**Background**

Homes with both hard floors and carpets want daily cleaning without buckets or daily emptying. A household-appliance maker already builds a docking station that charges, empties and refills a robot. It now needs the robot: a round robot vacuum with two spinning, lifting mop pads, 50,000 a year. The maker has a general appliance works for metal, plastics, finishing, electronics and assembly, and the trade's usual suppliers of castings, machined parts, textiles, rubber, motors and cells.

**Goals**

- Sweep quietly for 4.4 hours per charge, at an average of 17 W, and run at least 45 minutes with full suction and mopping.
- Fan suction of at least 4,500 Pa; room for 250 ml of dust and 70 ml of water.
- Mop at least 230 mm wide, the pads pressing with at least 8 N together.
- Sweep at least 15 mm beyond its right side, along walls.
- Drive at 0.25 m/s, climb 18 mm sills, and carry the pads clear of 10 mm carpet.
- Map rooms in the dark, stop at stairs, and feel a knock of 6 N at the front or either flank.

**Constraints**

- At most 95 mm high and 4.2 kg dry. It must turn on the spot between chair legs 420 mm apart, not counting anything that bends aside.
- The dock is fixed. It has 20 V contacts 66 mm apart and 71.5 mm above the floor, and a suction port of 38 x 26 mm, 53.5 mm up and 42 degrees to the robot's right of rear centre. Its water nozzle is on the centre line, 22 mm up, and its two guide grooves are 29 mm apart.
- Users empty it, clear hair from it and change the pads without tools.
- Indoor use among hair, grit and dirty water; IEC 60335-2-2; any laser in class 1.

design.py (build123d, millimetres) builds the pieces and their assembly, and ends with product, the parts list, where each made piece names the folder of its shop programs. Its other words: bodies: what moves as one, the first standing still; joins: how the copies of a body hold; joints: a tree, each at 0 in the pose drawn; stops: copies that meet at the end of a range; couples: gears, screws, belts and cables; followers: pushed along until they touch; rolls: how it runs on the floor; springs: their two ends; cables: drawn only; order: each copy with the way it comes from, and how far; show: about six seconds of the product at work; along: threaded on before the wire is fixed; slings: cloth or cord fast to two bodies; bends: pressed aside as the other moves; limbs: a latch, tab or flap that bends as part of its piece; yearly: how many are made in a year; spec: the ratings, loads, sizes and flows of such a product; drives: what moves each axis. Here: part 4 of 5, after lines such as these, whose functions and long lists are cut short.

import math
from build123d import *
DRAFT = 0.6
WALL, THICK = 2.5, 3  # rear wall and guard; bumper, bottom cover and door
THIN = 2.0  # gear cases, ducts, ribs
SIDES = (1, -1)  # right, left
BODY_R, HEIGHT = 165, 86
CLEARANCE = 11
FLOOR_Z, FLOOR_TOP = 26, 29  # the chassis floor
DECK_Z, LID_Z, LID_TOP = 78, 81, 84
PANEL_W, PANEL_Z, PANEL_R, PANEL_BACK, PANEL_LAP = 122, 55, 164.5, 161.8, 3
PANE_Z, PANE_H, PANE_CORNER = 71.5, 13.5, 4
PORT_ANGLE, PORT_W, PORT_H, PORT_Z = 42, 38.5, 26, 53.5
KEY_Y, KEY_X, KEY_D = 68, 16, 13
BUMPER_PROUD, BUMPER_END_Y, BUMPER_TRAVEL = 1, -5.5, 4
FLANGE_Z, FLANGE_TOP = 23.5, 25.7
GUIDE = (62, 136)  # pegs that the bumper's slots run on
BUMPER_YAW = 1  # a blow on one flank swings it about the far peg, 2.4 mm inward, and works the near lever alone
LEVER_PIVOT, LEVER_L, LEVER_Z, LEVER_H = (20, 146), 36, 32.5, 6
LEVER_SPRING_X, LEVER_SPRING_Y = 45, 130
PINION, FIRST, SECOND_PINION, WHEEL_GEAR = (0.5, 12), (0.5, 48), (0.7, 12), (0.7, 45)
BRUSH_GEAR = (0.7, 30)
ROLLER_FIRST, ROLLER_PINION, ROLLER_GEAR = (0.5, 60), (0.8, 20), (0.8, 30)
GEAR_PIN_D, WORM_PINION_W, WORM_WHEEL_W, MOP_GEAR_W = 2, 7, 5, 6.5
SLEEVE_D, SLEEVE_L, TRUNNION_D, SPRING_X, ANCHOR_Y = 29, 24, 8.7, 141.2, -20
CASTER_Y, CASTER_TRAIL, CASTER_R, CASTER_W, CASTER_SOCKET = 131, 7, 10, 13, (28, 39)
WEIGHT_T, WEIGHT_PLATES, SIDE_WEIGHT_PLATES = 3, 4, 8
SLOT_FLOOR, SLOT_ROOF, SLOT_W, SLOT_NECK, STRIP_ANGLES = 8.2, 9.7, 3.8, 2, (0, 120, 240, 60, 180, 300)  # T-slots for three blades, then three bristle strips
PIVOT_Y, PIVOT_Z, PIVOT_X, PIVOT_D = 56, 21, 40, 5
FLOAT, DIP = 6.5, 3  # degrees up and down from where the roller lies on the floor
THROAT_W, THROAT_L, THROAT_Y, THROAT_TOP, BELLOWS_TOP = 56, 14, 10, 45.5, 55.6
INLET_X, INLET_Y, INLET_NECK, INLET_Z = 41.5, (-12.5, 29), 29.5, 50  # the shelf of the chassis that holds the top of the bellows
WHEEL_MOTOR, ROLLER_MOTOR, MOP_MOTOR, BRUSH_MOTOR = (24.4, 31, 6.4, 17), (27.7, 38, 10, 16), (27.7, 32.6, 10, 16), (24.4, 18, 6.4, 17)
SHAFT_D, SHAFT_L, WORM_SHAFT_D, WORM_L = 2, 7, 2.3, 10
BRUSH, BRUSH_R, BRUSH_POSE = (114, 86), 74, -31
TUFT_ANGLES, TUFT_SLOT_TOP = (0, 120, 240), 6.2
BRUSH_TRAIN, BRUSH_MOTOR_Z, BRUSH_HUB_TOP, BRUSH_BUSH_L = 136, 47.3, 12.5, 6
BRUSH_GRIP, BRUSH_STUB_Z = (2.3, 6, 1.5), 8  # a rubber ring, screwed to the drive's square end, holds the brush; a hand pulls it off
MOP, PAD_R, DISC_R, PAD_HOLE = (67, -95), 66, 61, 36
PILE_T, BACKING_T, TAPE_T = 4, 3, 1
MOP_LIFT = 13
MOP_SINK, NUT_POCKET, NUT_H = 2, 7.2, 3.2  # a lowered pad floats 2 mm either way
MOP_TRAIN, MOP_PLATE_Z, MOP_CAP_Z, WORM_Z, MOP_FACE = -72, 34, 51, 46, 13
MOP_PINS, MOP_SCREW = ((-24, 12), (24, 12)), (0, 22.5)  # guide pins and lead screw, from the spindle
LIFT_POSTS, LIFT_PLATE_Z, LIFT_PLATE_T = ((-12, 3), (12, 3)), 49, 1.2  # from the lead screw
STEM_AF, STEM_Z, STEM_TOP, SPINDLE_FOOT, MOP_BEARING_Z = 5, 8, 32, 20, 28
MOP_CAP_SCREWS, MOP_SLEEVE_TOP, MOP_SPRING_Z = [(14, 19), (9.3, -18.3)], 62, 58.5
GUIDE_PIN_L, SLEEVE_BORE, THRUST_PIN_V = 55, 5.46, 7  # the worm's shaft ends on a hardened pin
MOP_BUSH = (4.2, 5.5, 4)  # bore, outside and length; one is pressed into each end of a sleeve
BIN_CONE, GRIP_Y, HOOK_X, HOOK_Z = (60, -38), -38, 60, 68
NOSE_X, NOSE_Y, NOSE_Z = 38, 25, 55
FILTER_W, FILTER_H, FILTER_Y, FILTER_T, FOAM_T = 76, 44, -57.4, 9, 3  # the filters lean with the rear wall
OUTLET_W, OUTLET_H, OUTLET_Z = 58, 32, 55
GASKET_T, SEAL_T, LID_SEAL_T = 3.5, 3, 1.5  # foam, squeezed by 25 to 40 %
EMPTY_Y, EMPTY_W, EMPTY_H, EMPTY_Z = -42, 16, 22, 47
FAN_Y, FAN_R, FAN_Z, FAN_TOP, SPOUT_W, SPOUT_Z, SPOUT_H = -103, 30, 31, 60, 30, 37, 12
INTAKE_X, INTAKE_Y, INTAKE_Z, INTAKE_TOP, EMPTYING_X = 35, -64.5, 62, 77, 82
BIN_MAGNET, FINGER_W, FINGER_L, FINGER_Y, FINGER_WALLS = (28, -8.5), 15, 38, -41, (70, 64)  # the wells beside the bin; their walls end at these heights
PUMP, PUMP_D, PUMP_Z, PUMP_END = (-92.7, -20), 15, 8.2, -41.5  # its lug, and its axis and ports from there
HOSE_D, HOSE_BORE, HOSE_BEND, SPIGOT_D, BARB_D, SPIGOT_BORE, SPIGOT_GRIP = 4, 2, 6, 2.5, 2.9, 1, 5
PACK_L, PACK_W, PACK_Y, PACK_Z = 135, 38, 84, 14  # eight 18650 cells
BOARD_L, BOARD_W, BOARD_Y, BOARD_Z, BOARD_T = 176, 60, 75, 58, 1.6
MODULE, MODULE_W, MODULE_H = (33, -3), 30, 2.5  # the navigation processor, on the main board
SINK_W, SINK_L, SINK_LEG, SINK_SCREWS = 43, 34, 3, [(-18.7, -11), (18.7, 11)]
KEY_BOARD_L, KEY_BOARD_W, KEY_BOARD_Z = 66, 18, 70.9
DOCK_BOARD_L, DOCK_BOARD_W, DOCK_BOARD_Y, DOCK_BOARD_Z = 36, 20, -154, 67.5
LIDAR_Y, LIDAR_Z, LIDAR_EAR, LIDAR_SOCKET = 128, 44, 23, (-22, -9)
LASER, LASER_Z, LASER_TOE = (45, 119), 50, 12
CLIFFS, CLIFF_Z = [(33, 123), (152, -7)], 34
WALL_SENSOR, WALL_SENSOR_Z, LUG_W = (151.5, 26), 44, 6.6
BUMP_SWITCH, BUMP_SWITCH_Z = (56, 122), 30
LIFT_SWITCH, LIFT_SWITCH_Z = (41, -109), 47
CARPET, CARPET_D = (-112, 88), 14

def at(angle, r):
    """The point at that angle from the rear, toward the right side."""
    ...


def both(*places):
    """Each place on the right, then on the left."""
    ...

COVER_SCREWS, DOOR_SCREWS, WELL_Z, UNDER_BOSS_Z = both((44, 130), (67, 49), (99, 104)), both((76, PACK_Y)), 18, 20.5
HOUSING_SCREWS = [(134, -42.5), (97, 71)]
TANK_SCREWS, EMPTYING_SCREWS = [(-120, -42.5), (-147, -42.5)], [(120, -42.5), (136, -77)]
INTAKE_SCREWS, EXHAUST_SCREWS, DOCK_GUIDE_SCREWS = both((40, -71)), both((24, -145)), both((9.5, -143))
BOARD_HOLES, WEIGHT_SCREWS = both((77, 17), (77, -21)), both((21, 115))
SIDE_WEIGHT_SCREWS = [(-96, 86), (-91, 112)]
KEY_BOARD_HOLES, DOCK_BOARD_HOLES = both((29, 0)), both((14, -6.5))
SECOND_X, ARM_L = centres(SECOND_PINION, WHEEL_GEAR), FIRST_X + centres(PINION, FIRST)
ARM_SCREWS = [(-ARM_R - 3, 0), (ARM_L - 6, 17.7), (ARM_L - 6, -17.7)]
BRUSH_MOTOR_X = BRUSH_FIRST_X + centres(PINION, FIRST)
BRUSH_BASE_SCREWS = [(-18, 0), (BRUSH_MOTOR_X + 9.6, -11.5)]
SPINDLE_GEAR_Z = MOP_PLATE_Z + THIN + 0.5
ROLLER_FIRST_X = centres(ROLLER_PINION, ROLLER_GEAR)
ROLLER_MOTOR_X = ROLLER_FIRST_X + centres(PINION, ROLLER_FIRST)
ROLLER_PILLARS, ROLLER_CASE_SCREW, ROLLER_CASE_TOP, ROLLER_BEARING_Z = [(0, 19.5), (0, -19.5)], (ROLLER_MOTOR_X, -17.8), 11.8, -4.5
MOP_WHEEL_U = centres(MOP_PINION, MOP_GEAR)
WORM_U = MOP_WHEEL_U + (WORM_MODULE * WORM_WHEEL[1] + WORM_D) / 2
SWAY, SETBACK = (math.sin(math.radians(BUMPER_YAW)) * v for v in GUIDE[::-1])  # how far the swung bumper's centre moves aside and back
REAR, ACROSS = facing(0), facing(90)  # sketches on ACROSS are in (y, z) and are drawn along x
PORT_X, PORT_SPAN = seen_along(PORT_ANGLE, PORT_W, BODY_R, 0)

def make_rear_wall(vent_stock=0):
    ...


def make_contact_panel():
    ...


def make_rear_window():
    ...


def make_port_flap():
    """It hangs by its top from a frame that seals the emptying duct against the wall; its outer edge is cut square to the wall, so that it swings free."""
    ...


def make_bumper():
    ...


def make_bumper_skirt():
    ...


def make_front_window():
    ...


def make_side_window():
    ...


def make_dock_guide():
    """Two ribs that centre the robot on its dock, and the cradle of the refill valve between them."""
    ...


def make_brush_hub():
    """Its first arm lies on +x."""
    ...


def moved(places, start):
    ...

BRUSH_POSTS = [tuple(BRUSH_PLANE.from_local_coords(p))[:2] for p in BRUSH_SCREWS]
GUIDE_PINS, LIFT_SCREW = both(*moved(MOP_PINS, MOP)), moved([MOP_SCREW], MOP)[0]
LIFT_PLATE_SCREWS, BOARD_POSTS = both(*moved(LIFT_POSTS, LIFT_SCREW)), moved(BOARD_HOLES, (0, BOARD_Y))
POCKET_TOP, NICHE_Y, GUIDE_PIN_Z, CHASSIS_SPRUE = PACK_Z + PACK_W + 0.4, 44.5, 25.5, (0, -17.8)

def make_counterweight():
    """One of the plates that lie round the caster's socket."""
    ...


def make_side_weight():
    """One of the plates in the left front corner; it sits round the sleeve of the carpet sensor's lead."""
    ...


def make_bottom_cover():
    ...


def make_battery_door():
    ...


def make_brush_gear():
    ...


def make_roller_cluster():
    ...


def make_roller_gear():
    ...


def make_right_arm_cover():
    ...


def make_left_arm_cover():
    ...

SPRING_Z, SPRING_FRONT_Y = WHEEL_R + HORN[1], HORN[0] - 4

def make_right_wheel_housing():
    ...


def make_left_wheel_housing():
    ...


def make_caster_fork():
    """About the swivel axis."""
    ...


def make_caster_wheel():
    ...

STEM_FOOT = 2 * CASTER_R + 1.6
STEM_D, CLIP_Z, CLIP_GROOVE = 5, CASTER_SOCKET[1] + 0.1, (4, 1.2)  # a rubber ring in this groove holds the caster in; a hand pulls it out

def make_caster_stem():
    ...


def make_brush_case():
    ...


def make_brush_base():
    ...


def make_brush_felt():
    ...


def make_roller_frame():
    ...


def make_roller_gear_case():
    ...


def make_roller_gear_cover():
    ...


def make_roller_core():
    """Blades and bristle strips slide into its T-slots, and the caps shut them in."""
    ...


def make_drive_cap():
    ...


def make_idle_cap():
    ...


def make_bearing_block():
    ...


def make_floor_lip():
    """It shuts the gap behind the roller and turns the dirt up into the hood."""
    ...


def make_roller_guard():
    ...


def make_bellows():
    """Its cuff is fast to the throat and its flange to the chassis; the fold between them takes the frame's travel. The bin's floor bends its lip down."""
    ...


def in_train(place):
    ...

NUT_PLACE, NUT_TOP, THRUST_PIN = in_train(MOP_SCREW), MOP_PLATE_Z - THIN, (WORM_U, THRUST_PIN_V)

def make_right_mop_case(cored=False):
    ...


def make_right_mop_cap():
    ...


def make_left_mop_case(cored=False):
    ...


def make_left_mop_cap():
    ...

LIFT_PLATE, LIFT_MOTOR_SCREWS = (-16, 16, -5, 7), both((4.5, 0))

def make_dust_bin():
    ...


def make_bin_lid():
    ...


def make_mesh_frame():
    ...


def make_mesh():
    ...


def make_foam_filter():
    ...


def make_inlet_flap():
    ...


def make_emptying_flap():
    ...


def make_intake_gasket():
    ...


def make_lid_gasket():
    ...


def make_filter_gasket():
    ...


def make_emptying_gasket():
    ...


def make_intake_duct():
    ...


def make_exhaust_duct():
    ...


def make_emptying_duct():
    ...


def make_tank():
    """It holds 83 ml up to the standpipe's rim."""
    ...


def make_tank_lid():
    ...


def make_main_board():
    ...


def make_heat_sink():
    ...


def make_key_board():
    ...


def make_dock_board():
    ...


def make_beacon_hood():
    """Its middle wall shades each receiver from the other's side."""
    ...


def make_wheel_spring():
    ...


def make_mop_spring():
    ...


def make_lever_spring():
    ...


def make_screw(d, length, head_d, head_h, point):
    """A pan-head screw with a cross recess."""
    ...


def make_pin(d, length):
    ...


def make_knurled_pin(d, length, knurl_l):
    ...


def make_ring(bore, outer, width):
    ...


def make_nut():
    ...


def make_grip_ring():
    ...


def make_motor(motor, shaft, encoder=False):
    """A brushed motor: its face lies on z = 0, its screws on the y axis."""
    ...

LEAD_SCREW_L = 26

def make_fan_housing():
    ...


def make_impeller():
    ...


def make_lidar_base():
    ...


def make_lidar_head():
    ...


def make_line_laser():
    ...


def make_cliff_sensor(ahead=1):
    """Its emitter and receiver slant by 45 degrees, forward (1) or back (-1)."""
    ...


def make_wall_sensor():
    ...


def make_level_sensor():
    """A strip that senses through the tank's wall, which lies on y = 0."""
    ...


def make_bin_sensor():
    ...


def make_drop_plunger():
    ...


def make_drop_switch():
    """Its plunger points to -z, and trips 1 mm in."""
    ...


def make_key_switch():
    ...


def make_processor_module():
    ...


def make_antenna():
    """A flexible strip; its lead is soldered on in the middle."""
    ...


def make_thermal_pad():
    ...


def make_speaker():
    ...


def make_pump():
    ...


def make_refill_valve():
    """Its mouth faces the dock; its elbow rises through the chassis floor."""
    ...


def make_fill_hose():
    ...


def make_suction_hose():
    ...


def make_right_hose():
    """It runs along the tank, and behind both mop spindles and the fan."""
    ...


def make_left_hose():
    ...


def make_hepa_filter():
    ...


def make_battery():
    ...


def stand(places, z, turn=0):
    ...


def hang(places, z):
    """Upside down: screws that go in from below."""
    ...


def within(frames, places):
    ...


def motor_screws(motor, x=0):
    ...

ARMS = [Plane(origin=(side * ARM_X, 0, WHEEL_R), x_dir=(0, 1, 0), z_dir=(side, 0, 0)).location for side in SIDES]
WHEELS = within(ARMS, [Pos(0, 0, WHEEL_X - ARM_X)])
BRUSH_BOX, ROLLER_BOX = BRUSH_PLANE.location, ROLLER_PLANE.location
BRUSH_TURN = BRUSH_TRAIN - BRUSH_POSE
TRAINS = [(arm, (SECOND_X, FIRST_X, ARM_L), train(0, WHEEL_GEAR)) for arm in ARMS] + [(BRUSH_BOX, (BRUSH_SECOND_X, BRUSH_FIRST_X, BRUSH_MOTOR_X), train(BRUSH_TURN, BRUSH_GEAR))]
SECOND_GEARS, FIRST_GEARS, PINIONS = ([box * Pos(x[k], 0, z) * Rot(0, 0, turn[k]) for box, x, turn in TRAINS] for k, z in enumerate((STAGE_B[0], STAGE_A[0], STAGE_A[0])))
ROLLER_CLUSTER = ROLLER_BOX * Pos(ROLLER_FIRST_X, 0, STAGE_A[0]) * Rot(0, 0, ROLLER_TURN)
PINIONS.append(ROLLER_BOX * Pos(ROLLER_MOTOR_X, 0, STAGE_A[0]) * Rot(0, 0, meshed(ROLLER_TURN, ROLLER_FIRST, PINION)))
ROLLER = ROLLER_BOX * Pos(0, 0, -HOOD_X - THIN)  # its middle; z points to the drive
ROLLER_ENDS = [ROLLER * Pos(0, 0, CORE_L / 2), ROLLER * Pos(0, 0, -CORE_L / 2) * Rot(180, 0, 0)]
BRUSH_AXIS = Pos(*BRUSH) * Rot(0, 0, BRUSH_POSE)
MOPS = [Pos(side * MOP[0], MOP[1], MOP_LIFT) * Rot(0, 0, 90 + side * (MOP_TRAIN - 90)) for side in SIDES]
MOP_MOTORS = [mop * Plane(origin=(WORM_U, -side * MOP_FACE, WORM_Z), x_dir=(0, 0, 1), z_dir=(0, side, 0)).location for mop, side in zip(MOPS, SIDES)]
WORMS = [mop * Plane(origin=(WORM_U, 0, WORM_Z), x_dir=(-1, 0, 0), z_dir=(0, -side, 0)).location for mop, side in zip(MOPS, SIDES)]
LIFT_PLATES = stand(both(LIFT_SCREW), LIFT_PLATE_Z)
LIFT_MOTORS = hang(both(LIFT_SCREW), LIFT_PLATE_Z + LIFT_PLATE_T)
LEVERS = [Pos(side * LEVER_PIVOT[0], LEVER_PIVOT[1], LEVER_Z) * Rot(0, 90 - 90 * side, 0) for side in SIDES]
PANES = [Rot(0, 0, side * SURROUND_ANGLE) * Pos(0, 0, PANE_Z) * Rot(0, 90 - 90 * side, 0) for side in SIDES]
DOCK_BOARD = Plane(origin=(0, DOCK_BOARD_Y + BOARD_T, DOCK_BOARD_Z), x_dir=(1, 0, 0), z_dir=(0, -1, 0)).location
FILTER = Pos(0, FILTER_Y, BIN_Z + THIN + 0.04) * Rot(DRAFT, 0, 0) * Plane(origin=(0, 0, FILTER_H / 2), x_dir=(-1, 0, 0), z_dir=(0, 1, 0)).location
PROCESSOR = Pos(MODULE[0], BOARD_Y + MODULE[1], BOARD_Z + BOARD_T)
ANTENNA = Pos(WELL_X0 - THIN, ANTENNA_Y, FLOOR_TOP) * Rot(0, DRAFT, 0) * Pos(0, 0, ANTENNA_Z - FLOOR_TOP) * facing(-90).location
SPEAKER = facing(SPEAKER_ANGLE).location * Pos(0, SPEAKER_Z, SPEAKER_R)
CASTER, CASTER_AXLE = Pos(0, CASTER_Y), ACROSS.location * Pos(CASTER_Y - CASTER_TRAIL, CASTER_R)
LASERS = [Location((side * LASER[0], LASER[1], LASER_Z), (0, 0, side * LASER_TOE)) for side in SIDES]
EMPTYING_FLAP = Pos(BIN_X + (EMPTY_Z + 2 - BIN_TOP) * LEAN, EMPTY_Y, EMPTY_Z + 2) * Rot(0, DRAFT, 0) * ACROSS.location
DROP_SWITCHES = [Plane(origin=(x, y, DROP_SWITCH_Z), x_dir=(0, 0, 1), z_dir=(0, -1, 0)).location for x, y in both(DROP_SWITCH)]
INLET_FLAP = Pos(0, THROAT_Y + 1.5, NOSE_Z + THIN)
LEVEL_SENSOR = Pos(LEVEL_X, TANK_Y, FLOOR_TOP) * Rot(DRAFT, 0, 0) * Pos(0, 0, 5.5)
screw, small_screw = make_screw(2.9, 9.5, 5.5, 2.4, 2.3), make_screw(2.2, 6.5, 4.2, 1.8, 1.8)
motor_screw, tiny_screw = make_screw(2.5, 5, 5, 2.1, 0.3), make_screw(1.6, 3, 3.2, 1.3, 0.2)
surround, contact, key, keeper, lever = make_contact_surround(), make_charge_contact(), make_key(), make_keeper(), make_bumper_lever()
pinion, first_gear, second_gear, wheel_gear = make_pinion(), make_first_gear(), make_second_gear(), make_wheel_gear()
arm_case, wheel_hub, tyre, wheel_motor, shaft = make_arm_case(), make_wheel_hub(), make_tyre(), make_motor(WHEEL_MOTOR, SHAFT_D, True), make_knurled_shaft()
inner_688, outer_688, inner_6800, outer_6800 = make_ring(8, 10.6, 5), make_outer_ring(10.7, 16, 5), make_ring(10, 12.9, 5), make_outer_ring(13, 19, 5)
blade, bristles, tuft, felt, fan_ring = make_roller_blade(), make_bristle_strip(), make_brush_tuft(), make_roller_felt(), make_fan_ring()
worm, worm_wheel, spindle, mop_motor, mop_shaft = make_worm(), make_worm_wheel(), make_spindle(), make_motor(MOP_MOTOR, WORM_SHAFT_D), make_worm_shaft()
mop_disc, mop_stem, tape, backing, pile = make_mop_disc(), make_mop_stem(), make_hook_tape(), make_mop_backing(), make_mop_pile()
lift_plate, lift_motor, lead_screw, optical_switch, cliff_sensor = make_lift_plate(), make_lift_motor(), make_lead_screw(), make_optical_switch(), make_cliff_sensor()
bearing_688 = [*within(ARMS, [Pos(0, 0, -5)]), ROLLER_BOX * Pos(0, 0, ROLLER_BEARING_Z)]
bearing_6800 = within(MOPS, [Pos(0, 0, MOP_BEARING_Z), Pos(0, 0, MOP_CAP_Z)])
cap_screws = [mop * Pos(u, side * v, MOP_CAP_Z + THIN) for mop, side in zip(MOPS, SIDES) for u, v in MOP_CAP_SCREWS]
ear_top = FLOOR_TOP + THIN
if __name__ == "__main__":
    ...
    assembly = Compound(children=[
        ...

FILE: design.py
        Pos(0, KEY_Y, KEY_BOARD_Z) * make_key_board(),  # Key board-1
        *[p * make_key_switch() for p in stand(both((KEY_X, KEY_Y)), KEY_BOARD_Z + BOARD_T)],  # Key switch
        *[p * make_pin(3.5, 2.5) for p in stand(both((KEY_X, KEY_Y)), KEY_BOARD_Z + BOARD_T + 2.5)],  # Key switch plunger
        *[p * small_screw for p in hang(moved(KEY_BOARD_HOLES, (0, KEY_Y)), KEY_BOARD_Z)],  # Key board screw
        Location() * make_rear_wall(),  # Rear wall-1
        Location() * make_contact_panel(),  # Contact panel-1
        Pos(0, 0, PANE_Z) * make_rear_window(),  # Rear window-1
        *[p * surround for p in PANES],  # Contact surround
        *[p * contact for p in within(PANES, [Pos(0, 0.1 - PANEL_R) * Rot(-90, 0, 0)])],  # Charge contact
        DOCK_BOARD * make_dock_board(),  # Dock board-1
        DOCK_BOARD * Pos(0, PANE_Z - DOCK_BOARD_Z, BOARD_T) * make_beacon_hood(),  # Beacon hood-1
        *[p * small_screw for p in within([DOCK_BOARD], hang(DOCK_BOARD_HOLES, 0))],  # Dock board screw
        Location() * make_port_flap(),  # Port flap-1
        Location() * make_bumper(),  # Bumper-1
        Location() * make_bumper_skirt(),  # Bumper skirt-1
        Rot(0, 0, 180) * make_front_window(),  # Front window-1
        Rot(0, 0, 90) * make_side_window(),  # Side window-1
        *[p * lever for p in LEVERS],  # Bumper lever
        *[Pos(x, y, LEVER_Z) * Rot(-90, 0, 0) * make_lever_spring() for x, y in both((LEVER_SPRING_X, LEVER_SPRING_Y))],  # Lever spring
        *[p * make_ring(3.2, 7, 0.5) for p in stand(both(LEVER_PIVOT), LEVER_Z + LEVER_H / 2 + 0.2)],  # Lever washer
        *[p * screw for p in stand(both(LEVER_PIVOT), LEVER_Z + LEVER_H / 2 + 0.7)],  # Lever screw
        Location() * make_bottom_cover(),  # Bottom cover-1
        Location() * make_battery_door(),  # Battery door-1
        *[p * screw for p in hang(COVER_SCREWS, WELL_Z)],  # Cover screw
        *[p * screw for p in hang(DOOR_SCREWS, WELL_Z)],  # Door screw
        Location() * make_dock_guide(),  # Dock guide-1
        *[p * screw for p in hang(DOCK_GUIDE_SCREWS, FLOOR_Z - THIN)],  # Dock guide screw
        *[p * arm_case for p in ARMS],  # Arm case
        ARMS[0] * make_right_arm_cover(),  # Right arm cover-1
        ARMS[1] * make_left_arm_cover(),  # Left arm cover-1
        *[p * small_screw for p in within(ARMS, hang(ARM_SCREWS, 0))],  # Arm screw
        *[p * wheel_motor for p in within(ARMS, [Pos(ARM_L, 0)])],  # Wheel motor
        *[p * shaft for p in within(ARMS, [Pos(ARM_L, 0)])],  # Wheel motor shaft
        *[p * motor_screw for p in within(ARMS, motor_screws(WHEEL_MOTOR, ARM_L))],  # Wheel motor screw, thread lock
        *[p * pinion for p in PINIONS],  # Pinion
        *[p * first_gear for p in FIRST_GEARS],  # First gear
        *[p * second_gear for p in SECOND_GEARS],  # Second gear
        *[box * Pos(x, 0, 0.8) * make_pin(GEAR_PIN_D, 16) for box, xs, _ in TRAINS for x in xs[:2]],  # Gear pin
        *[p * wheel_gear for p in ARMS],  # Wheel gear

        *[p * inner_688 for p in bearing_688],  # Bearing 688 inner
        *[p * outer_688 for p in bearing_688],  # Bearing 688 outer
        *[p * wheel_hub for p in WHEELS],  # Wheel hub
        *[p * tyre for p in WHEELS],  # Tyre
        *[p * screw for p in within(WHEELS, hang([(0, 0)], -5.5))],  # Wheel screw
        Location() * make_right_wheel_housing(),  # Right wheel housing-1
        Location() * make_left_wheel_housing(),  # Left wheel housing-1
        *[p * screw for p in stand(both(*HOUSING_SCREWS), ear_top)],  # Housing screw
        *[Pos(x, y, SPRING_Z) * Rot(-90, 0, 0) * make_wheel_spring() for x, y in both((SPRING_X, ANCHOR_Y))],  # Wheel spring
        *[p * make_drop_switch() for p in DROP_SWITCHES],  # Drop switch
        *[p * make_drop_plunger() for p in DROP_SWITCHES],  # Drop switch plunger
        CASTER * make_caster_fork(),  # Caster fork-1
        CASTER * Pos(0, 0, STEM_FOOT) * make_caster_stem(),  # Caster stem-1
        CASTER * Pos(0, 0, CLIP_Z + 0.5) * make_grip_ring(),  # Caster grip ring-1
        CASTER_AXLE * make_caster_wheel(),  # Caster wheel-1
        CASTER_AXLE * Pos(0, 0, 10) * Rot(180, 0, 0) * make_knurled_pin(3, 20, 3),  # Caster axle-1
        *[CASTER * Pos(0, 0, FLOOR_TOP + k * WEIGHT_T) * make_counterweight() for k in range(WEIGHT_PLATES)],  # Counterweight
        *[p * make_screw(2.9, 19, 5.5, 2.4, 2.3) for p in stand(WEIGHT_SCREWS, FLOOR_TOP + WEIGHT_PLATES * WEIGHT_T)],  # Counterweight screw
        *[Pos(0, 0, FLOOR_TOP + k * WEIGHT_T) * make_side_weight() for k in range(SIDE_WEIGHT_PLATES)],  # Side counterweight
        *[p * make_screw(4.2, 32, 8, 3.1, 3.2) for p in stand(SIDE_WEIGHT_SCREWS, FLOOR_TOP + SIDE_WEIGHT_PLATES * WEIGHT_T)],  # Side counterweight screw
        BRUSH_BOX * make_brush_case(),  # Side brush case-1
        BRUSH_BOX * make_brush_base(),  # Side brush base-1
        *[p * small_screw for p in within([BRUSH_BOX], hang(BRUSH_BASE_SCREWS, 0))],  # Side brush base screw
        BRUSH_BOX * Pos(BRUSH_MOTOR_X, 0) * Rot(0, 0, 180) * make_motor(BRUSH_MOTOR, SHAFT_D),  # Side brush motor-1
        BRUSH_BOX * Pos(BRUSH_MOTOR_X, 0) * shaft,  # Side brush motor shaft-1
        *[p * motor_screw for p in within([BRUSH_BOX], motor_screws(BRUSH_MOTOR, BRUSH_MOTOR_X))],  # Side brush motor screw, thread lock
        BRUSH_BOX * Rot(0, 0, BRUSH_TURN) * make_brush_gear(),  # Side brush gear-1
        Pos(*BRUSH, BRUSH_HUB_TOP + 1) * make_ring(8, 12, BRUSH_BUSH_L),  # Side brush bush-1
        Pos(*BRUSH, BRUSH_HUB_TOP) * make_brush_felt(),  # Side brush felt-1
        *[p * screw for p in stand(BRUSH_POSTS, BRUSH_MOTOR_Z)],  # Side brush case screw
        BRUSH_AXIS * make_brush_hub(),  # Side brush hub-1
        *[BRUSH_AXIS * Rot(0, 0, angle) * tuft for angle in TUFT_ANGLES],  # Side brush tuft
        BRUSH_AXIS * Pos(0, 0, BRUSH_STUB_Z - BRUSH_GRIP[2]) * make_ring(*BRUSH_GRIP),  # Side brush grip ring-1
        BRUSH_AXIS * hang([(0, 0)], BRUSH_STUB_Z - BRUSH_GRIP[2])[0] * small_screw,  # Side brush screw-1
        Location() * make_roller_frame(),  # Roller frame-1
        Location() * make_roller_guard(),  # Roller guard-1
        Location() * make_floor_lip(),  # Floor lip-1
        Location() * make_bellows(),  # Bellows-1
        ROLLER_BOX * make_roller_gear_case(),  # Roller gear case-1
        ROLLER_BOX * make_roller_gear_cover(),  # Roller gear cover-1
        *[p * screw for p in within([ROLLER_BOX], stand([*ROLLER_PILLARS, ROLLER_CASE_SCREW], ROLLER_CASE_TOP + THIN))],  # Roller cover screw
        ROLLER_BOX * Pos(ROLLER_MOTOR_X, 0) * make_motor(ROLLER_MOTOR, SHAFT_D),  # Roller motor-1
        ROLLER_BOX * Pos(ROLLER_MOTOR_X, 0) * shaft,  # Roller motor shaft-1
        *[p * motor_screw for p in within([ROLLER_BOX], motor_screws(ROLLER_MOTOR, ROLLER_MOTOR_X))],  # Roller motor screw, thread lock
        ROLLER_CLUSTER * make_roller_cluster(),  # Roller cluster gear-1
        ROLLER_BOX * Pos(ROLLER_FIRST_X, 0, 0.8) * make_pin(GEAR_PIN_D, 12),  # Roller gear pin-1
        ROLLER_BOX * make_roller_gear(),  # Roller gear-1
        ROLLER * make_roller_core(),  # Roller core-1
        *[ROLLER * Rot(0, 0, angle) * blade for angle in STRIP_ANGLES[:3]],  # Roller blade
        *[ROLLER * Rot(0, 0, angle) * bristles for angle in STRIP_ANGLES[3:]],  # Bristle strip
        ROLLER_ENDS[0] * make_drive_cap(),  # Drive cap-1
        ROLLER_ENDS[1] * make_idle_cap(),  # Idle cap-1
        *[p * felt for p in within(ROLLER_ENDS, [Pos(0, 0, WALL)])],  # Roller felt
        ROLLER_ENDS[1] * Pos(0, 0, -5.5) * make_knurled_pin(3, 16, 7),  # Roller pin-1
        ROLLER_ENDS[1] * Pos(0, 0, WALL + 1.6) * make_bearing_block(),  # Bearing block-1
        ROLLER_ENDS[1] * Pos(0, 0, WALL + 1.6) * make_ring(3.04, 6, 6),  # Roller bush-1
        MOPS[0] * make_right_mop_case(),  # Right mop case-1
        MOPS[1] * make_left_mop_case(),  # Left mop case-1
        MOPS[0] * make_right_mop_cap(),  # Right mop cap-1
        MOPS[1] * make_left_mop_cap(),  # Left mop cap-1
        *[p * screw for p in cap_screws],  # Mop cap screw
        *[p * mop_motor for p in MOP_MOTORS],  # Mop motor
        *[p * mop_shaft for p in MOP_MOTORS],  # Mop motor shaft
        *[p * motor_screw for p in within(MOP_MOTORS, motor_screws(MOP_MOTOR))],  # Mop motor screw, thread lock
        *[p * worm for p in WORMS],  # Worm
        *[p * worm_wheel for p in within(MOPS, [Pos(MOP_WHEEL_U, 0, SPINDLE_GEAR_Z)])],  # Worm wheel
        *[p * make_pin(3, 18) for p in within(MOPS, [Pos(MOP_WHEEL_U, 0, MOP_PLATE_Z - 2)])],  # Worm wheel pin
        *[mop * Pos(WORM_U, side * THRUST_PIN_V, MOP_PLATE_Z + THIN) * make_pin(3, 16) for mop, side in zip(MOPS, SIDES)],  # Thrust pin
        *[p * spindle for p in MOPS],  # Mop spindle
        *[p * inner_6800 for p in bearing_6800],  # Bearing 6800 inner
        *[p * outer_6800 for p in bearing_6800],  # Bearing 6800 outer
        *[p * make_ring(9.7, 16, 4) for p in within(MOPS, [Pos(0, 0, 21)])],  # Lip seal
        *[mop * Pos(u, side * v, z) * make_ring(*MOP_BUSH) for mop, side in zip(MOPS, SIDES) for z in (MOP_PLATE_Z + 0.5, MOP_SLEEVE_TOP - MOP_BUSH[2] - 0.5) for u, v in map(in_train, MOP_PINS)],  # Mop bush
        *[p * make_pin(6, 3) for p in within(MOPS, [Pos(0, 0, STEM_TOP)])],  # Mop magnet
        *[p * mop_stem for p in within(MOPS, [Pos(0, 0, STEM_Z)])],  # Mop stem
        *[p * mop_disc for p in MOPS],  # Mop disc
        *[p * tape for p in within(MOPS, [Pos(0, 0, PILE_T + BACKING_T)])],  # Hook tape
        *[p * backing for p in within(MOPS, [Pos(0, 0, PILE_T)])],  # Mop backing
        *[p * pile for p in MOPS],  # Mop pile
        *[p * make_knurled_pin(4, GUIDE_PIN_L, 5) for p in stand(GUIDE_PINS, GUIDE_PIN_Z)],  # Guide pin
        *[p * make_mop_spring() for p in stand(both(MOP), MOP_SPRING_Z + MOP_LIFT)],  # Mop spring
        *[mop * Pos(NUT_PLACE[0], side * NUT_PLACE[1], NUT_TOP - NUT_H) * make_nut() for mop, side in zip(MOPS, SIDES)],  # Lift nut
        *[p * lift_plate for p in LIFT_PLATES],  # Lift plate
        *[p * lift_motor for p in LIFT_MOTORS],  # Lift motor
        *[p * lead_screw for p in LIFT_MOTORS],  # Lead screw
        *[p * tiny_screw for p in within(LIFT_PLATES, hang(LIFT_MOTOR_SCREWS, 0))],  # Lift motor screw, thread lock
        *[p * screw for p in within(LIFT_PLATES, stand(LIFT_POSTS, LIFT_PLATE_T))],  # Lift plate screw
        Location() * make_dust_bin(),  # Dust bin-1
        Pos(*BIN_MAGNET, NOSE_Z) * make_pin(6, 2),  # Bin magnet-1
        Pos(*BIN_MAGNET, INLET_Z - 3) * make_bin_sensor(),  # Bin sensor-1
        Location() * make_bin_lid(),  # Bin lid-1
        Pos(0, 0, DECK_Z - LID_SEAL_T) * make_lid_gasket(),  # Bin lid gasket-1
        FILTER * make_hepa_filter(),  # H13 filter-1
        FILTER * Pos(0, 0, -SEAL_T) * make_filter_gasket(),  # Filter gasket-1
        FILTER * Pos(0, 0, FILTER_T) * make_foam_filter(),  # Foam filter-1
        FILTER * Pos(0, 0, FILTER_T + FOAM_T) * make_mesh_frame(),  # Filter frame-1
        FILTER * Pos(0, 0, FILTER_T + FOAM_T + THIN - 0.3) * make_mesh(),  # Filter mesh-1
        INLET_FLAP * make_inlet_flap(),  # Inlet flap-1
        EMPTYING_FLAP * make_emptying_flap(),  # Emptying flap-1
        EMPTYING_FLAP * make_emptying_gasket(),  # Emptying gasket-1
        Location() * make_emptying_duct(),  # Emptying duct-1
        Location() * make_intake_duct(),  # Intake duct-1
        Pos(0, INTAKE_Y, INTAKE_TOP) * Rot(DRAFT, 0, 0) * REAR.location * Pos(0, OUTLET_Z - INTAKE_TOP, -GASKET_T) * make_intake_gasket(),  # Intake gasket-1
        Location() * make_exhaust_duct(),  # Exhaust duct-1
        *[p * screw for p in stand(EXHAUST_SCREWS + EMPTYING_SCREWS, ear_top)],  # Duct screw
        Pos(0, FAN_Y) * make_fan_housing(),  # Fan-1
        Pos(0, FAN_Y) * make_impeller(),  # Fan impeller-1
        *[Pos(0, FAN_Y, z) * fan_ring for z in (FLOOR_TOP, INTAKE_Z - SEAL_T)],  # Fan ring
        Location() * make_tank(),  # Water tank-1
        Location() * make_tank_lid(),  # Tank lid-1
        LEVEL_SENSOR * make_level_sensor(),  # Level sensor-1
        *[p * screw for p in stand(TANK_SCREWS, ear_top)],  # Tank screw
        Pos(*PUMP, FLOOR_TOP) * make_pump(),  # Water pump-1
        Pos(*PUMP, ear_top) * screw,  # Pump screw-1
        Location() * make_refill_valve(),  # Refill valve-1
        Location() * make_fill_hose(),  # Fill hose-1
        Location() * make_suction_hose(),  # Suction hose-1
        Location() * make_right_hose(),  # Right hose-1
        Location() * make_left_hose(),  # Left hose-1
        Pos(0, PACK_Y, PACK_Z) * make_battery(),  # Battery pack-1
        Pos(0, BOARD_Y, BOARD_Z) * make_main_board(),  # Main board-1
        PROCESSOR * make_processor_module(),  # Processor module-1
        PROCESSOR * Pos(0, 0, MODULE_H) * make_thermal_pad(),  # Thermal pad-1
        ANTENNA * make_antenna(),  # Antenna-1
        PROCESSOR * make_heat_sink(),  # Heat sink-1
        *[p * make_screw(2.5, 6, 5, 2.1, 0.3) for p in within([PROCESSOR], hang(SINK_SCREWS, -BOARD_T))],  # Heat sink screw, thread lock
        *[p * screw for p in stand(BOARD_POSTS, BOARD_Z + BOARD_T)],  # Main board screw
        Pos(0, LIDAR_Y, LIDAR_Z) * make_lidar_base(),  # Laser scanner-1
        Pos(0, LIDAR_Y, LIDAR_Z) * make_lidar_head(),  # Laser scanner head-1
        *[p * make_line_laser() for p in LASERS],  # Line laser
        *[p * screw for p in stand(both((LIDAR_EAR, LIDAR_Y)), LIDAR_Z + THIN) + stand(both(LASER), LASER_Z + THIN)],  # Laser screw
        *[p * cliff_sensor for p in stand(both(CLIFFS[0]), CLIFF_Z)],  # Cliff sensor
        *[p * make_cliff_sensor(-1) for p in stand(both(CLIFFS[1]), CLIFF_Z)],  # Side cliff sensor
        *[p * optical_switch for p in stand(both(BUMP_SWITCH), BUMP_SWITCH_Z) + stand(both(LIFT_SWITCH), LIFT_SWITCH_Z)],  # Optical switch
        Pos(*WALL_SENSOR, WALL_SENSOR_Z) * make_wall_sensor(),  # Wall sensor-1
        *[p * screw for places, z in ((both(*CLIFFS), CLIFF_Z), (both(BUMP_SWITCH), BUMP_SWITCH_Z), (both(LIFT_SWITCH), LIFT_SWITCH_Z), ([WALL_SENSOR], WALL_SENSOR_Z)) for p in stand(places, z + THIN)],  # Sensor screw
        Pos(*CARPET, FLOOR_Z - 10) * make_pin(CARPET_D, 10),  # Carpet sensor-1
        SPEAKER * make_speaker(),  # Speaker-1
    ])


# ======================================================================== product

def copies(name, *numbers):
    return [f"{name}-{n}" for n in numbers]


def ones(*names):
    return [f"{name}-1" for name in names]


def each(k, *names):
    return [f"{name}-{k}" for name in names]


def upto(name, count):
    return copies(name, *range(1, count + 1))


def point(place, x=0, y=0, z=0):
    return [round(v, 3) for v in (place * Pos(x, y, z)).position]


def way(place, x=0, y=0, z=1):
    return [round(v, 6) for v in (place * Pos(x, y, z)).position - place.position]


def made(material, finish, *names, **more):
    return {name: {"folder": name.lower().replace(" ", "_"), "material": material, "finish": finish, **more} for name in names}


def standard(size, *names):
    return {name: {"bought": size} for name in names}


def unit(name, what, material, finish, grams, **more):
    return {name: {"bought": what, "material": material, "finish": finish, "grams": grams, **more}}


def tapped(d, pitch, places, depth):
    return [{"male": False, "d": d, "pitch": pitch, "from": [x, y, 0], "to": [x, y, -depth]} for x, y in places]


def motor_unit(name, what, motor, grams, shaft_grams=0.3):
    threads = tapped(2.5, 0.45, [(0, side * motor[3] / 2) for side in SIDES], 4)
    return unit(name, what, "steel", "zinc steel", grams, threads=threads) | unit(f"{name} shaft", what, "steel", "steel", shaft_grams)


def knurled_pin(name, d, length):
    return unit(name, f"dowel pin {d} x {length}, knurled at one end", "stainless steel", "stainless steel", round(d * d * length * 0.0062, 1))


def hose_unit(name, length):
    return unit(name, f"silicone hose {HOSE_BORE} x {HOSE_D}, {length} long", "silicone", "#e8e8e0 rubber", round(length * 0.0108, 1), tube=HOSE_D)


WHITE, BLACK, GREY, CLOTH = "#f4f4f2 plastic", "#1c1c1e plastic", "#8c8f93 plastic", "#a9a9a7"
LIFT_UNIT = "micro metal gear motor N20, 12 V, 600 rpm, 0.02 N m, with stainless M4 lead screw and encoder"
FAN_UNIT = "brushless fan motor with impeller and scroll, 14.4 V 40 W, 36000 rpm, 5000 Pa, with driver and Hall speed signal"
LIDAR_UNIT = "laser scanner 38 x 38, 5 V 1 W, 12 m, with its motor and encoder"
KEY_UNIT = "tactile switch 6 x 6 x 5, surface mount, 1.6 N, with return spring"
DROP_UNIT = "subminiature microswitch 13 x 6, 3 A, long plunger with return spring"
PIECES = (
    made("ABS", WHITE, "Lid", "Rear wall", "Contact panel", "Dock guide") | made("PC-ABS V0", WHITE, "Deck", "Bottom cover", "Battery door")
    | made("PC-ABS", WHITE, "Bumper", "Bumper skirt") | made("PC-ABS V0", BLACK, "Chassis")
    | made("PC", BLACK, "Key bezel", "Rear window", "Contact surround", "Front window", "Side window") | made("PC", "#d9d9d9 plastic", "Key plate", "Key")
    | made("brass C260", "nickel", "Charge contact", set=True) | made("galvanised steel DX51D", "zinc steel", "Keeper", "Lift plate", "Counterweight", "Side counterweight")
    | made("rubber EPDM", "black rubber", "Port flap", "Bellows", "Floor lip", "Inlet flap", "Emptying flap") | made("rubber EPDM", "#d2592b rubber", "Roller blade")
    | made("ABS", BLACK, "Roller frame", "Intake duct", "Exhaust duct", "Emptying duct", "Beacon hood")
    | made("PBT-GF30", BLACK, "Right wheel housing", "Left wheel housing", "Side brush case", "Side brush base", "Roller gear case", "Roller gear cover")
    | made("PBT-GF30", BLACK, "Arm case", "Right arm cover", "Left arm cover", "Right mop case", "Left mop case", "Right mop cap", "Left mop cap")
    | made("acetal (POM)", "white plastic", "Pinion", "Second gear", "Roller gear", "Mop spindle", "Bumper lever") | made("acetal (POM)", BLACK, "Caster fork")
    | made("PA6", "#e6dfc8 plastic", "First gear", "Wheel gear", "Side brush gear", "Roller cluster gear", "Worm wheel") | made("PA6", GREY, "Caster wheel")
    | made("ABS", GREY, "Wheel hub", "Roller guard", "Roller core", "Drive cap", "Idle cap", "Bearing block", "Side brush hub", "Filter frame", "Bin lid")
    | made("TPU", "#3a3b3d rubber", "Tyre") | made("ABS", "#e4e4e2 plastic", "Mop disc") | made("PC", "clear", "Dust bin") | made("ABS", "clear", "Water tank", "Tank lid")
    | made("fabric", CLOTH, "Mop pile", "Mop backing", "Hook tape") | made("fabric", "white", "Filter mesh") | made("felt", "grey", "Roller felt", "Side brush felt")
    | made("foam", "dark grey", "Foam filter", "Intake gasket", "Emptying gasket", "Filter gasket", "Bin lid gasket", "Fan ring")
    | made("brass C360", "brass", "Worm") | made("stainless steel 430", "stainless steel", "Mop stem") | made("cold-heading steel C10C", "zinc steel", "Caster stem")
    | made("aluminium 6063-T6", "aluminium", "Heat sink")
    | made("spring steel", "steel", "Wheel spring", "Mop spring", "Lever spring") | made("FR4", "green", "Main board", "Key board", "Dock board")
    | standard("TAPPING 2.9x13", "Deck screw") | standard("TAPPING 2.9x19", "Counterweight screw") | standard("TAPPING 4.2x32", "Side counterweight screw")
    | standard("TAPPING 2.9x9.5", "Lever screw", "Cover screw", "Door screw", "Dock guide screw", "Wheel screw", "Housing screw", "Side brush case screw",
               "Roller cover screw", "Mop cap screw", "Lift plate screw", "Duct screw", "Tank screw", "Pump screw", "Main board screw", "Laser screw", "Sensor screw")
    | standard("TAPPING 2.2x6.5", "Key board screw", "Dock board screw", "Arm screw", "Side brush screw", "Side brush base screw")
    | standard("ISO7045 M2.5x5", "Wheel motor screw, thread lock", "Side brush motor screw, thread lock", "Roller motor screw, thread lock", "Mop motor screw, thread lock") | standard("ISO7045 M1.6x3", "Lift motor screw, thread lock")
    | standard("ISO7045 M2.5x6", "Heat sink screw, thread lock")
    | standard("ISO7089 M3", "Lever washer") | standard("ISO4032 M4", "Lift nut") | unit("Caster grip ring", "rubber ring 3.5 x 1, NBR", "rubber NBR", "black rubber", 0.02)
    | standard("ISO2338 2x16", "Gear pin") | standard("ISO2338 2x12", "Roller gear pin")
    | standard("ISO2338 3x18", "Worm wheel pin") | standard("ISO8734 3x16", "Thrust pin") | standard("MAGNET 6x2", "Lid magnet", "Bin magnet") | standard("MAGNET 6x3", "Mop magnet")
    | standard("BEARING 688", "Bearing 688 inner", "Bearing 688 outer") | standard("BEARING 6800", "Bearing 6800 inner", "Bearing 6800 outer")
    | knurled_pin("Guide pin", 4, GUIDE_PIN_L) | knurled_pin("Caster axle", 3, 20) | knurled_pin("Roller pin", 3, 16)
    | motor_unit("Wheel motor", "brushed DC motor 370, 12 V, 6000 rpm, 0.0045 N m, with knurled shaft, Hall encoder and suppression capacitors", WHEEL_MOTOR, 56)
    | motor_unit("Roller motor", "brushed DC motor 385, 12 V, 9500 rpm, 0.009 N m, with knurled shaft and suppression capacitors", ROLLER_MOTOR, 75)
    | motor_unit("Mop motor", "brushed DC motor 365, 12 V, 9500 rpm, 0.007 N m, with suppression capacitors", MOP_MOTOR, 62, 0.8)
    | motor_unit("Side brush motor", "brushed DC motor 310, 12 V, 7000 rpm, 0.001 N m, with knurled shaft and suppression capacitors", BRUSH_MOTOR, 26)
    | unit("Lift motor", LIFT_UNIT, "steel", "zinc steel", 12, threads=tapped(1.6, 0.35, LIFT_MOTOR_SCREWS, 2.5))
    | unit("Lead screw", LIFT_UNIT, "stainless steel", "stainless steel", 2, threads=[{"male": True, "d": 4, "pitch": 0.7, "from": [0, 0, 2], "to": [0, 0, LEAD_SCREW_L]}])
    | unit("Fan", FAN_UNIT, "PBT", BLACK, 115) | unit("Fan impeller", FAN_UNIT, "PBT", GREY, 25)
    | unit("Laser scanner", LIDAR_UNIT, "PC", BLACK, 30) | unit("Laser scanner head", LIDAR_UNIT, "PC", BLACK, 16)
    | unit("Key switch", KEY_UNIT, "PA", BLACK, 0.2) | unit("Key switch plunger", KEY_UNIT, "PA", BLACK, 0.05)
    | unit("Battery pack", "lithium-ion pack 4S2P 18650, 14.4 V 5.2 Ah, 10 A lasting and 20 A peak, with protection board and thermistor", "PVC", "#2f6db5 plastic", 395)
    | unit("Processor module", "navigation processor module 30 x 30, 5 V 2 W, with Wi-Fi and MHF4 socket", "FR4", "zinc steel", 4) | unit("Thermal pad", "thermal pad 24 x 24 x 0.6, self-adhesive", "silicone", "grey", 0.7)
    | unit("Antenna", "flexible 2.4 GHz antenna 35 x 9, self-adhesive, with 100 mm coaxial lead and MHF4 plug", "PET", BLACK, 0.7)
    | unit("Line laser", "infrared line laser module with receiver, 5 V, class 1", "aluminium", "black", 7)
    | unit("Cliff sensor", "infrared cliff sensor module 3.3 V, beam slanted 45 degrees away from its lug", "PC", BLACK, 2.5)
    | unit("Side cliff sensor", "infrared cliff sensor module 3.3 V, beam slanted 45 degrees toward its lug", "PC", BLACK, 2.5) | unit("Wall sensor", "infrared wall sensor module 3.3 V", "PC", BLACK, 2)
    | unit("Optical switch", "slotted optical switch module 3.3 V", "PC", BLACK, 1) | unit("Carpet sensor", "ultrasonic carpet sensor 14 mm, 3.3 V", "aluminium", "aluminium", 3)
    | unit("Level sensor", "capacitive water level sensor 10 x 40, self-adhesive, 3.3 V", "FR4", "green", 1.5) | unit("Bin sensor", "Hall switch module 12 x 6, 3.3 V", "PC", BLACK, 0.4)
    | unit("Drop switch", DROP_UNIT, "PBT", BLACK, 0.6) | unit("Drop switch plunger", DROP_UNIT, "POM", "red plastic", 0.05)
    | unit("Speaker", "small loudspeaker 28 x 5, 8 ohm, 1 W", "steel", "zinc steel", 5.5)
    | unit("Water pump", "micro peristaltic pump 12 V 1 W, 10 ml/min, two tubes on one inlet", "POM", "white plastic", 16) | unit("Refill valve", "elbow check valve 7 mm", "POM", GREY, 1.5)
    | unit("H13 filter", "pleated H13 filter cassette 76 x 44 x 9", "paper", "white", 9)
    | unit("Side brush tuft", "nylon bristle tuft 54 mm", "PA6", "#9a9a9a plastic", 0.3) | unit("Bristle strip", "nylon bristle strip 9 x 152 on a T-foot", "PA6", "white plastic", 2.5)
    | unit("Side brush bush", "sintered bronze bush 8 x 12 x 6", "sintered bronze", "bronze", 2.5) | unit("Roller bush", "sintered bronze bush 3 x 6 x 6", "sintered bronze", "bronze", 0.8)
    | hose_unit("Fill hose", 110) | hose_unit("Suction hose", 22) | hose_unit("Right hose", 310) | hose_unit("Left hose", 29)
    | unit("Lip seal", "rotary shaft seal 10 x 16 x 4, NBR", "rubber NBR", "black rubber", 1)
    | unit("Mop bush", "moulded sleeve bush 4.2 x 5.5 x 4, acetal with PTFE", "POM", "white plastic", 0.06)
    | unit("Side brush grip ring", "rubber washer 2.3 x 6 x 1.5, NBR", "rubber NBR", "black rubber", 0.04)
)

UP, DOWN, RIGHT, LEFT, FORWARD, BACK = [0, 0, 1], [0, 0, -1], [1, 0, 0], [-1, 0, 0], [0, 1, 0], [0, -1, 0]
BODIES, JOINTS, COUPLES, JOINS, STOPS, SPRINGS, DRIVES, FOLLOWERS = {"chassis": ones("Chassis")}, [], [], [], [], [], [], []


def joint(name, kind, on, members, place, axis, **more):
    """A body and the joint of the same name that moves it."""
    BODIES[name] = members
    JOINTS.append({"name": name, "type": kind, "on": on, "moves": name, "at": list(place), "axis": axis, **more})


def gears(follows, drive, follower, driver, ratio):
    COUPLES.append({"follows": follows, "drive": drive, "ratio": ratio, "between": [follower, driver]})


def drive(name, by, rated, peak, rpm):
    DRIVES.append({"joint": name, "by": by, "rated": rated, "peak": peak, "speed": rpm * 6})


def join(how, *pairs):
    JOINS.extend([a, b, how] for a, b in pairs)


def spur_train(k, name, on, axis, last_gear, last_teeth, motor_shaft):
    """Three stages from a motor's pinion to the gear on the joint name."""
    second, first, rotor = f"{name} second gear", f"{name} first gear", f"{name} rotor"
    joint(second, "hinge", on, each(k, "Second gear"), point(SECOND_GEARS[k - 1]), axis)
    joint(first, "hinge", on, each(k, "First gear"), point(FIRST_GEARS[k - 1]), axis)
    joint(rotor, "hinge", on, [motor_shaft, f"Pinion-{k}"], point(PINIONS[k - 1]), axis)
    gears(second, name, f"Second gear-{k}", last_gear, -last_teeth / SECOND_PINION[1])
    gears(first, second, f"First gear-{k}", f"Second gear-{k}", -FIRST[1] / PINION[1])
    gears(rotor, first, f"Pinion-{k}", f"First gear-{k}", -FIRST[1] / PINION[1])
    join("press", (f"Pinion-{k}", motor_shaft))


def put(pieces, start=None, travel=30):
    pieces = [pieces] if isinstance(pieces, str) else pieces
    return {"put": pieces, "from": start, "travel": travel} if start else {"put": pieces}


def aside(name, steps, start, travel):
    return [{"group": name, "steps": steps}, put(f"@{name}", start, travel)]


def against(direction):
    return [-v for v in direction]


def pair(name, k, count=2):
    return copies(name, *range(count * (k - 1) + 1, count * k + 1))


# ---- bumper, keys, lid and bin
joint("bumper", "turn-slide", "chassis", ones("Bumper", "Bumper skirt", "Front window", "Side window"), (0, GUIDE[1], FLANGE_Z), BACK, about=UP,
      range={"slide": [0, BUMPER_TRAVEL], "turn": [-BUMPER_YAW, BUMPER_YAW]}, after={"bumper.slide": round(SETBACK, 2)})
STOPS += [{"joint": "bumper.slide", "at": end, "between": ones("Bumper skirt", "Bottom cover")} for end in (0, BUMPER_TRAVEL)]
joint("lid", "slide", "chassis", ones("Lid") + upto("Lid magnet", 4), (0, 0, LID_Z), UP, range=[0, 70], loose=True)  # its magnets hold it on the deck's keepers
BIN = ones("Dust bin", "Bin magnet", "Bin lid", "H13 filter", "Foam filter", "Filter frame", "Filter mesh", "Inlet flap", "Emptying flap", "Emptying gasket", "Filter gasket", "Bin lid gasket")
joint("dust bin", "slide", "chassis", BIN, (0, GRIP_Y, DECK_Z), UP, range=[0, 56], comes_out=True, after={"lid": 70}, holds_by="hand")
STOPS.append({"joint": "dust bin", "at": 0, "between": ones("Dust bin", "Chassis")})
join("weld", ones("Bumper skirt", "Bumper"), ones("Front window", "Bumper"), ones("Side window", "Bumper"), ones("Contact panel", "Rear wall"), ones("Tank lid", "Water tank"))
join("glue", ones("Rear window", "Contact panel"), ones("Filter gasket", "H13 filter"), ones("Bin lid gasket", "Bin lid"), ones("Key bezel", "Deck"), ones("Key plate", "Deck"), ones("Speaker", "Chassis"),
     ones("Filter mesh", "Filter frame"), ones("Emptying gasket", "Dust bin"),
     ones("Intake gasket", "Intake duct"), ("Fan ring-2", "Intake duct-1"), *((m, "Lid-1") for m in upto("Lid magnet", 4)), *((c, "Deck-1") for c in upto("Keeper", 4)))
join("solder", ones("Processor module", "Main board"))

# Air: roller, throat, bellows, inlet flap, bin, mesh, foam, H13 filter, intake duct, fan, exhaust duct, vents.
# The dock's suction opens the port flap and the emptying flap, which the fan's suction keeps shut. Each flap is glued only beyond its root.
join("glue", ones("Port flap", "Rear wall"), ones("Inlet flap", "Dust bin"), ones("Emptying flap", "Dust bin"))
INLET_ROOT, EMPTYING_ROOT, PORT_ROOT = THROAT_L / 2 - 1, EMPTY_H / 2 - 1.5, PORT_Z + PORT_H / 2 - 2.6
LIMBS = [
    {"name": "inlet flap", "of": "Inlet flap-1", "box": [[-THROAT_W, -THROAT_L, -1], [THROAT_W, INLET_ROOT, 2]], "at": point(INLET_FLAP, 0, INLET_ROOT, 1), "axis": LEFT, "range": [0, 60]},
    {"name": "emptying flap", "of": "Emptying flap-1", "box": [[-EMPTY_W, -EMPTY_H, -1], [EMPTY_W, EMPTYING_ROOT, 2]], "at": point(EMPTYING_FLAP, 0, EMPTYING_ROOT, 1), "axis": BACK, "range": [0, 35]},
    {"name": "port flap", "of": "Port flap-1", "box": [[PORT_X - PORT_SPAN / 2 - 0.2, -BODY_R, FLOOR_TOP], [PORT_X + PORT_SPAN / 2 + 0.2, 0, PORT_ROOT]],
     "at": [*at(PORT_ANGLE, BODY_R), PORT_ROOT], "axis": [*at(PORT_ANGLE - 90, 1), 0], "range": [0, 35]},
]
join("glue", ones("Thermal pad", "Processor module"), ones("Carpet sensor", "Chassis"), ones("Bin sensor", "Chassis"), ones("Bin magnet", "Dust bin"),
     ones("Level sensor", "Water tank"), ones("Beacon hood", "Dock board"), ones("Antenna", "Right wheel housing"))
HOSES = {"Fill hose": ("Refill valve", "Water tank"), "Suction hose": ("Water tank", "Water pump"), "Right hose": ("Water pump", "Chassis"), "Left hose": ("Water pump", "Chassis")}
join("press", *(ones(name, end) for name, ends in HOSES.items() for end in ends))
join("snap", ones("Bin lid", "Dust bin"), ones("Roller guard", "Roller frame"), ones("Side brush hub", "Side brush grip ring"))
join("press", *((pin, "Chassis-1") for pin in upto("Guide pin", 4)))

# ---- caster, side brush, roller, fan and scanner
joint("caster swivel", "hinge", "chassis", ones("Caster fork", "Caster stem", "Caster grip ring", "Caster axle"), (0, CASTER_Y, FLOOR_Z), UP)
joint("caster wheel", "hinge", "caster swivel", ones("Caster wheel"), point(CASTER_AXLE), LEFT)
join("press", ones("Caster stem", "Caster fork"), ones("Caster axle", "Caster fork"))
joint("side brush", "hinge", "chassis", ones("Side brush gear", "Side brush hub", "Side brush grip ring", "Side brush screw", "Side brush felt") + upto("Side brush tuft", 3), (*BRUSH, CLEARANCE), UP)
spur_train(3, "side brush", "chassis", UP, "Side brush gear-1", BRUSH_GEAR[1], "Side brush motor shaft-1")
drive("side brush", ones("Side brush motor", "Side brush motor shaft"), 0.03, 0.12, 150)
join("press", ones("Side brush bush", "Side brush base"))
join("glue", *((tuft, "Side brush hub-1") for tuft in upto("Side brush tuft", 3)))

FRAME = ones("Roller frame", "Roller guard", "Floor lip", "Roller gear case", "Roller gear cover", "Roller motor", "Roller gear pin", "Bearing block", "Roller bush")
joint("roller frame", "hinge", "chassis", FRAME + upto("Roller cover screw", 3) + upto("Roller motor screw, thread lock", 2) + ["Bearing 688 outer-3"], (0, PIVOT_Y, PIVOT_Z), LEFT,
      range=[-DIP, FLOAT], lifted=True, holds_by="load")
STOPS += [{"joint": "roller frame", "at": -DIP, "between": ones("Roller frame", "Bottom cover")}, {"joint": "roller frame", "at": FLOAT, "between": ones("Roller frame", "Chassis")}]
STRIPS = upto("Roller blade", 3) + upto("Bristle strip", 3)
joint("roller", "hinge", "roller frame", ones("Roller gear", "Roller core", "Drive cap", "Idle cap", "Roller pin") + STRIPS + upto("Roller felt", 2) + ["Bearing 688 inner-3"], point(ROLLER), LEFT)
joint("roller cluster", "hinge", "roller frame", ones("Roller cluster gear"), point(ROLLER_CLUSTER), LEFT)
joint("roller rotor", "hinge", "roller frame", ["Roller motor shaft-1", "Pinion-4"], point(PINIONS[3]), LEFT)
gears("roller cluster", "roller", "Roller cluster gear-1", "Roller gear-1", -ROLLER_GEAR[1] / ROLLER_PINION[1])
gears("roller rotor", "roller cluster", "Pinion-4", "Roller cluster gear-1", -ROLLER_FIRST[1] / PINION[1])
drive("roller", ones("Roller motor", "Roller motor shaft"), 0.06, 0.18, 1200)  # the peak is what the bridge's 2.75 A gives
join("press", ("Pinion-4", "Roller motor shaft-1"), ("Bearing 688 outer-3", "Roller gear case-1"), ("Bearing 688 inner-3", "Roller gear-1"),
     ones("Roller pin", "Idle cap"), ones("Roller bush", "Bearing block"))
join("glue", ones("Drive cap", "Roller core"), ones("Idle cap", "Roller core"), ("Roller felt-1", "Drive cap-1"), ("Roller felt-2", "Idle cap-1"),
     ones("Floor lip", "Roller guard"), ones("Bellows", "Chassis"), ones("Bellows", "Roller frame"))
joint("fan", "hinge", "chassis", ones("Fan impeller"), (0, FAN_Y, SPOUT_Z), DOWN)
drive("fan", ones("Fan", "Fan impeller"), 0.008, 0.017, 36000)  # 30 W at the shaft; the tips run at 90 m/s
joint("laser scanner", "hinge", "chassis", ones("Laser scanner head"), (0, LIDAR_Y, LIDAR_Z), UP)
drive("laser scanner", ones("Laser scanner", "Laser scanner head"), 0.001, 0.003, 360)

# ---- what stands on both sides
ARM_STEPS, MOP_STEPS, LEVER_STEPS, PAD_STEPS = [], [], [], []
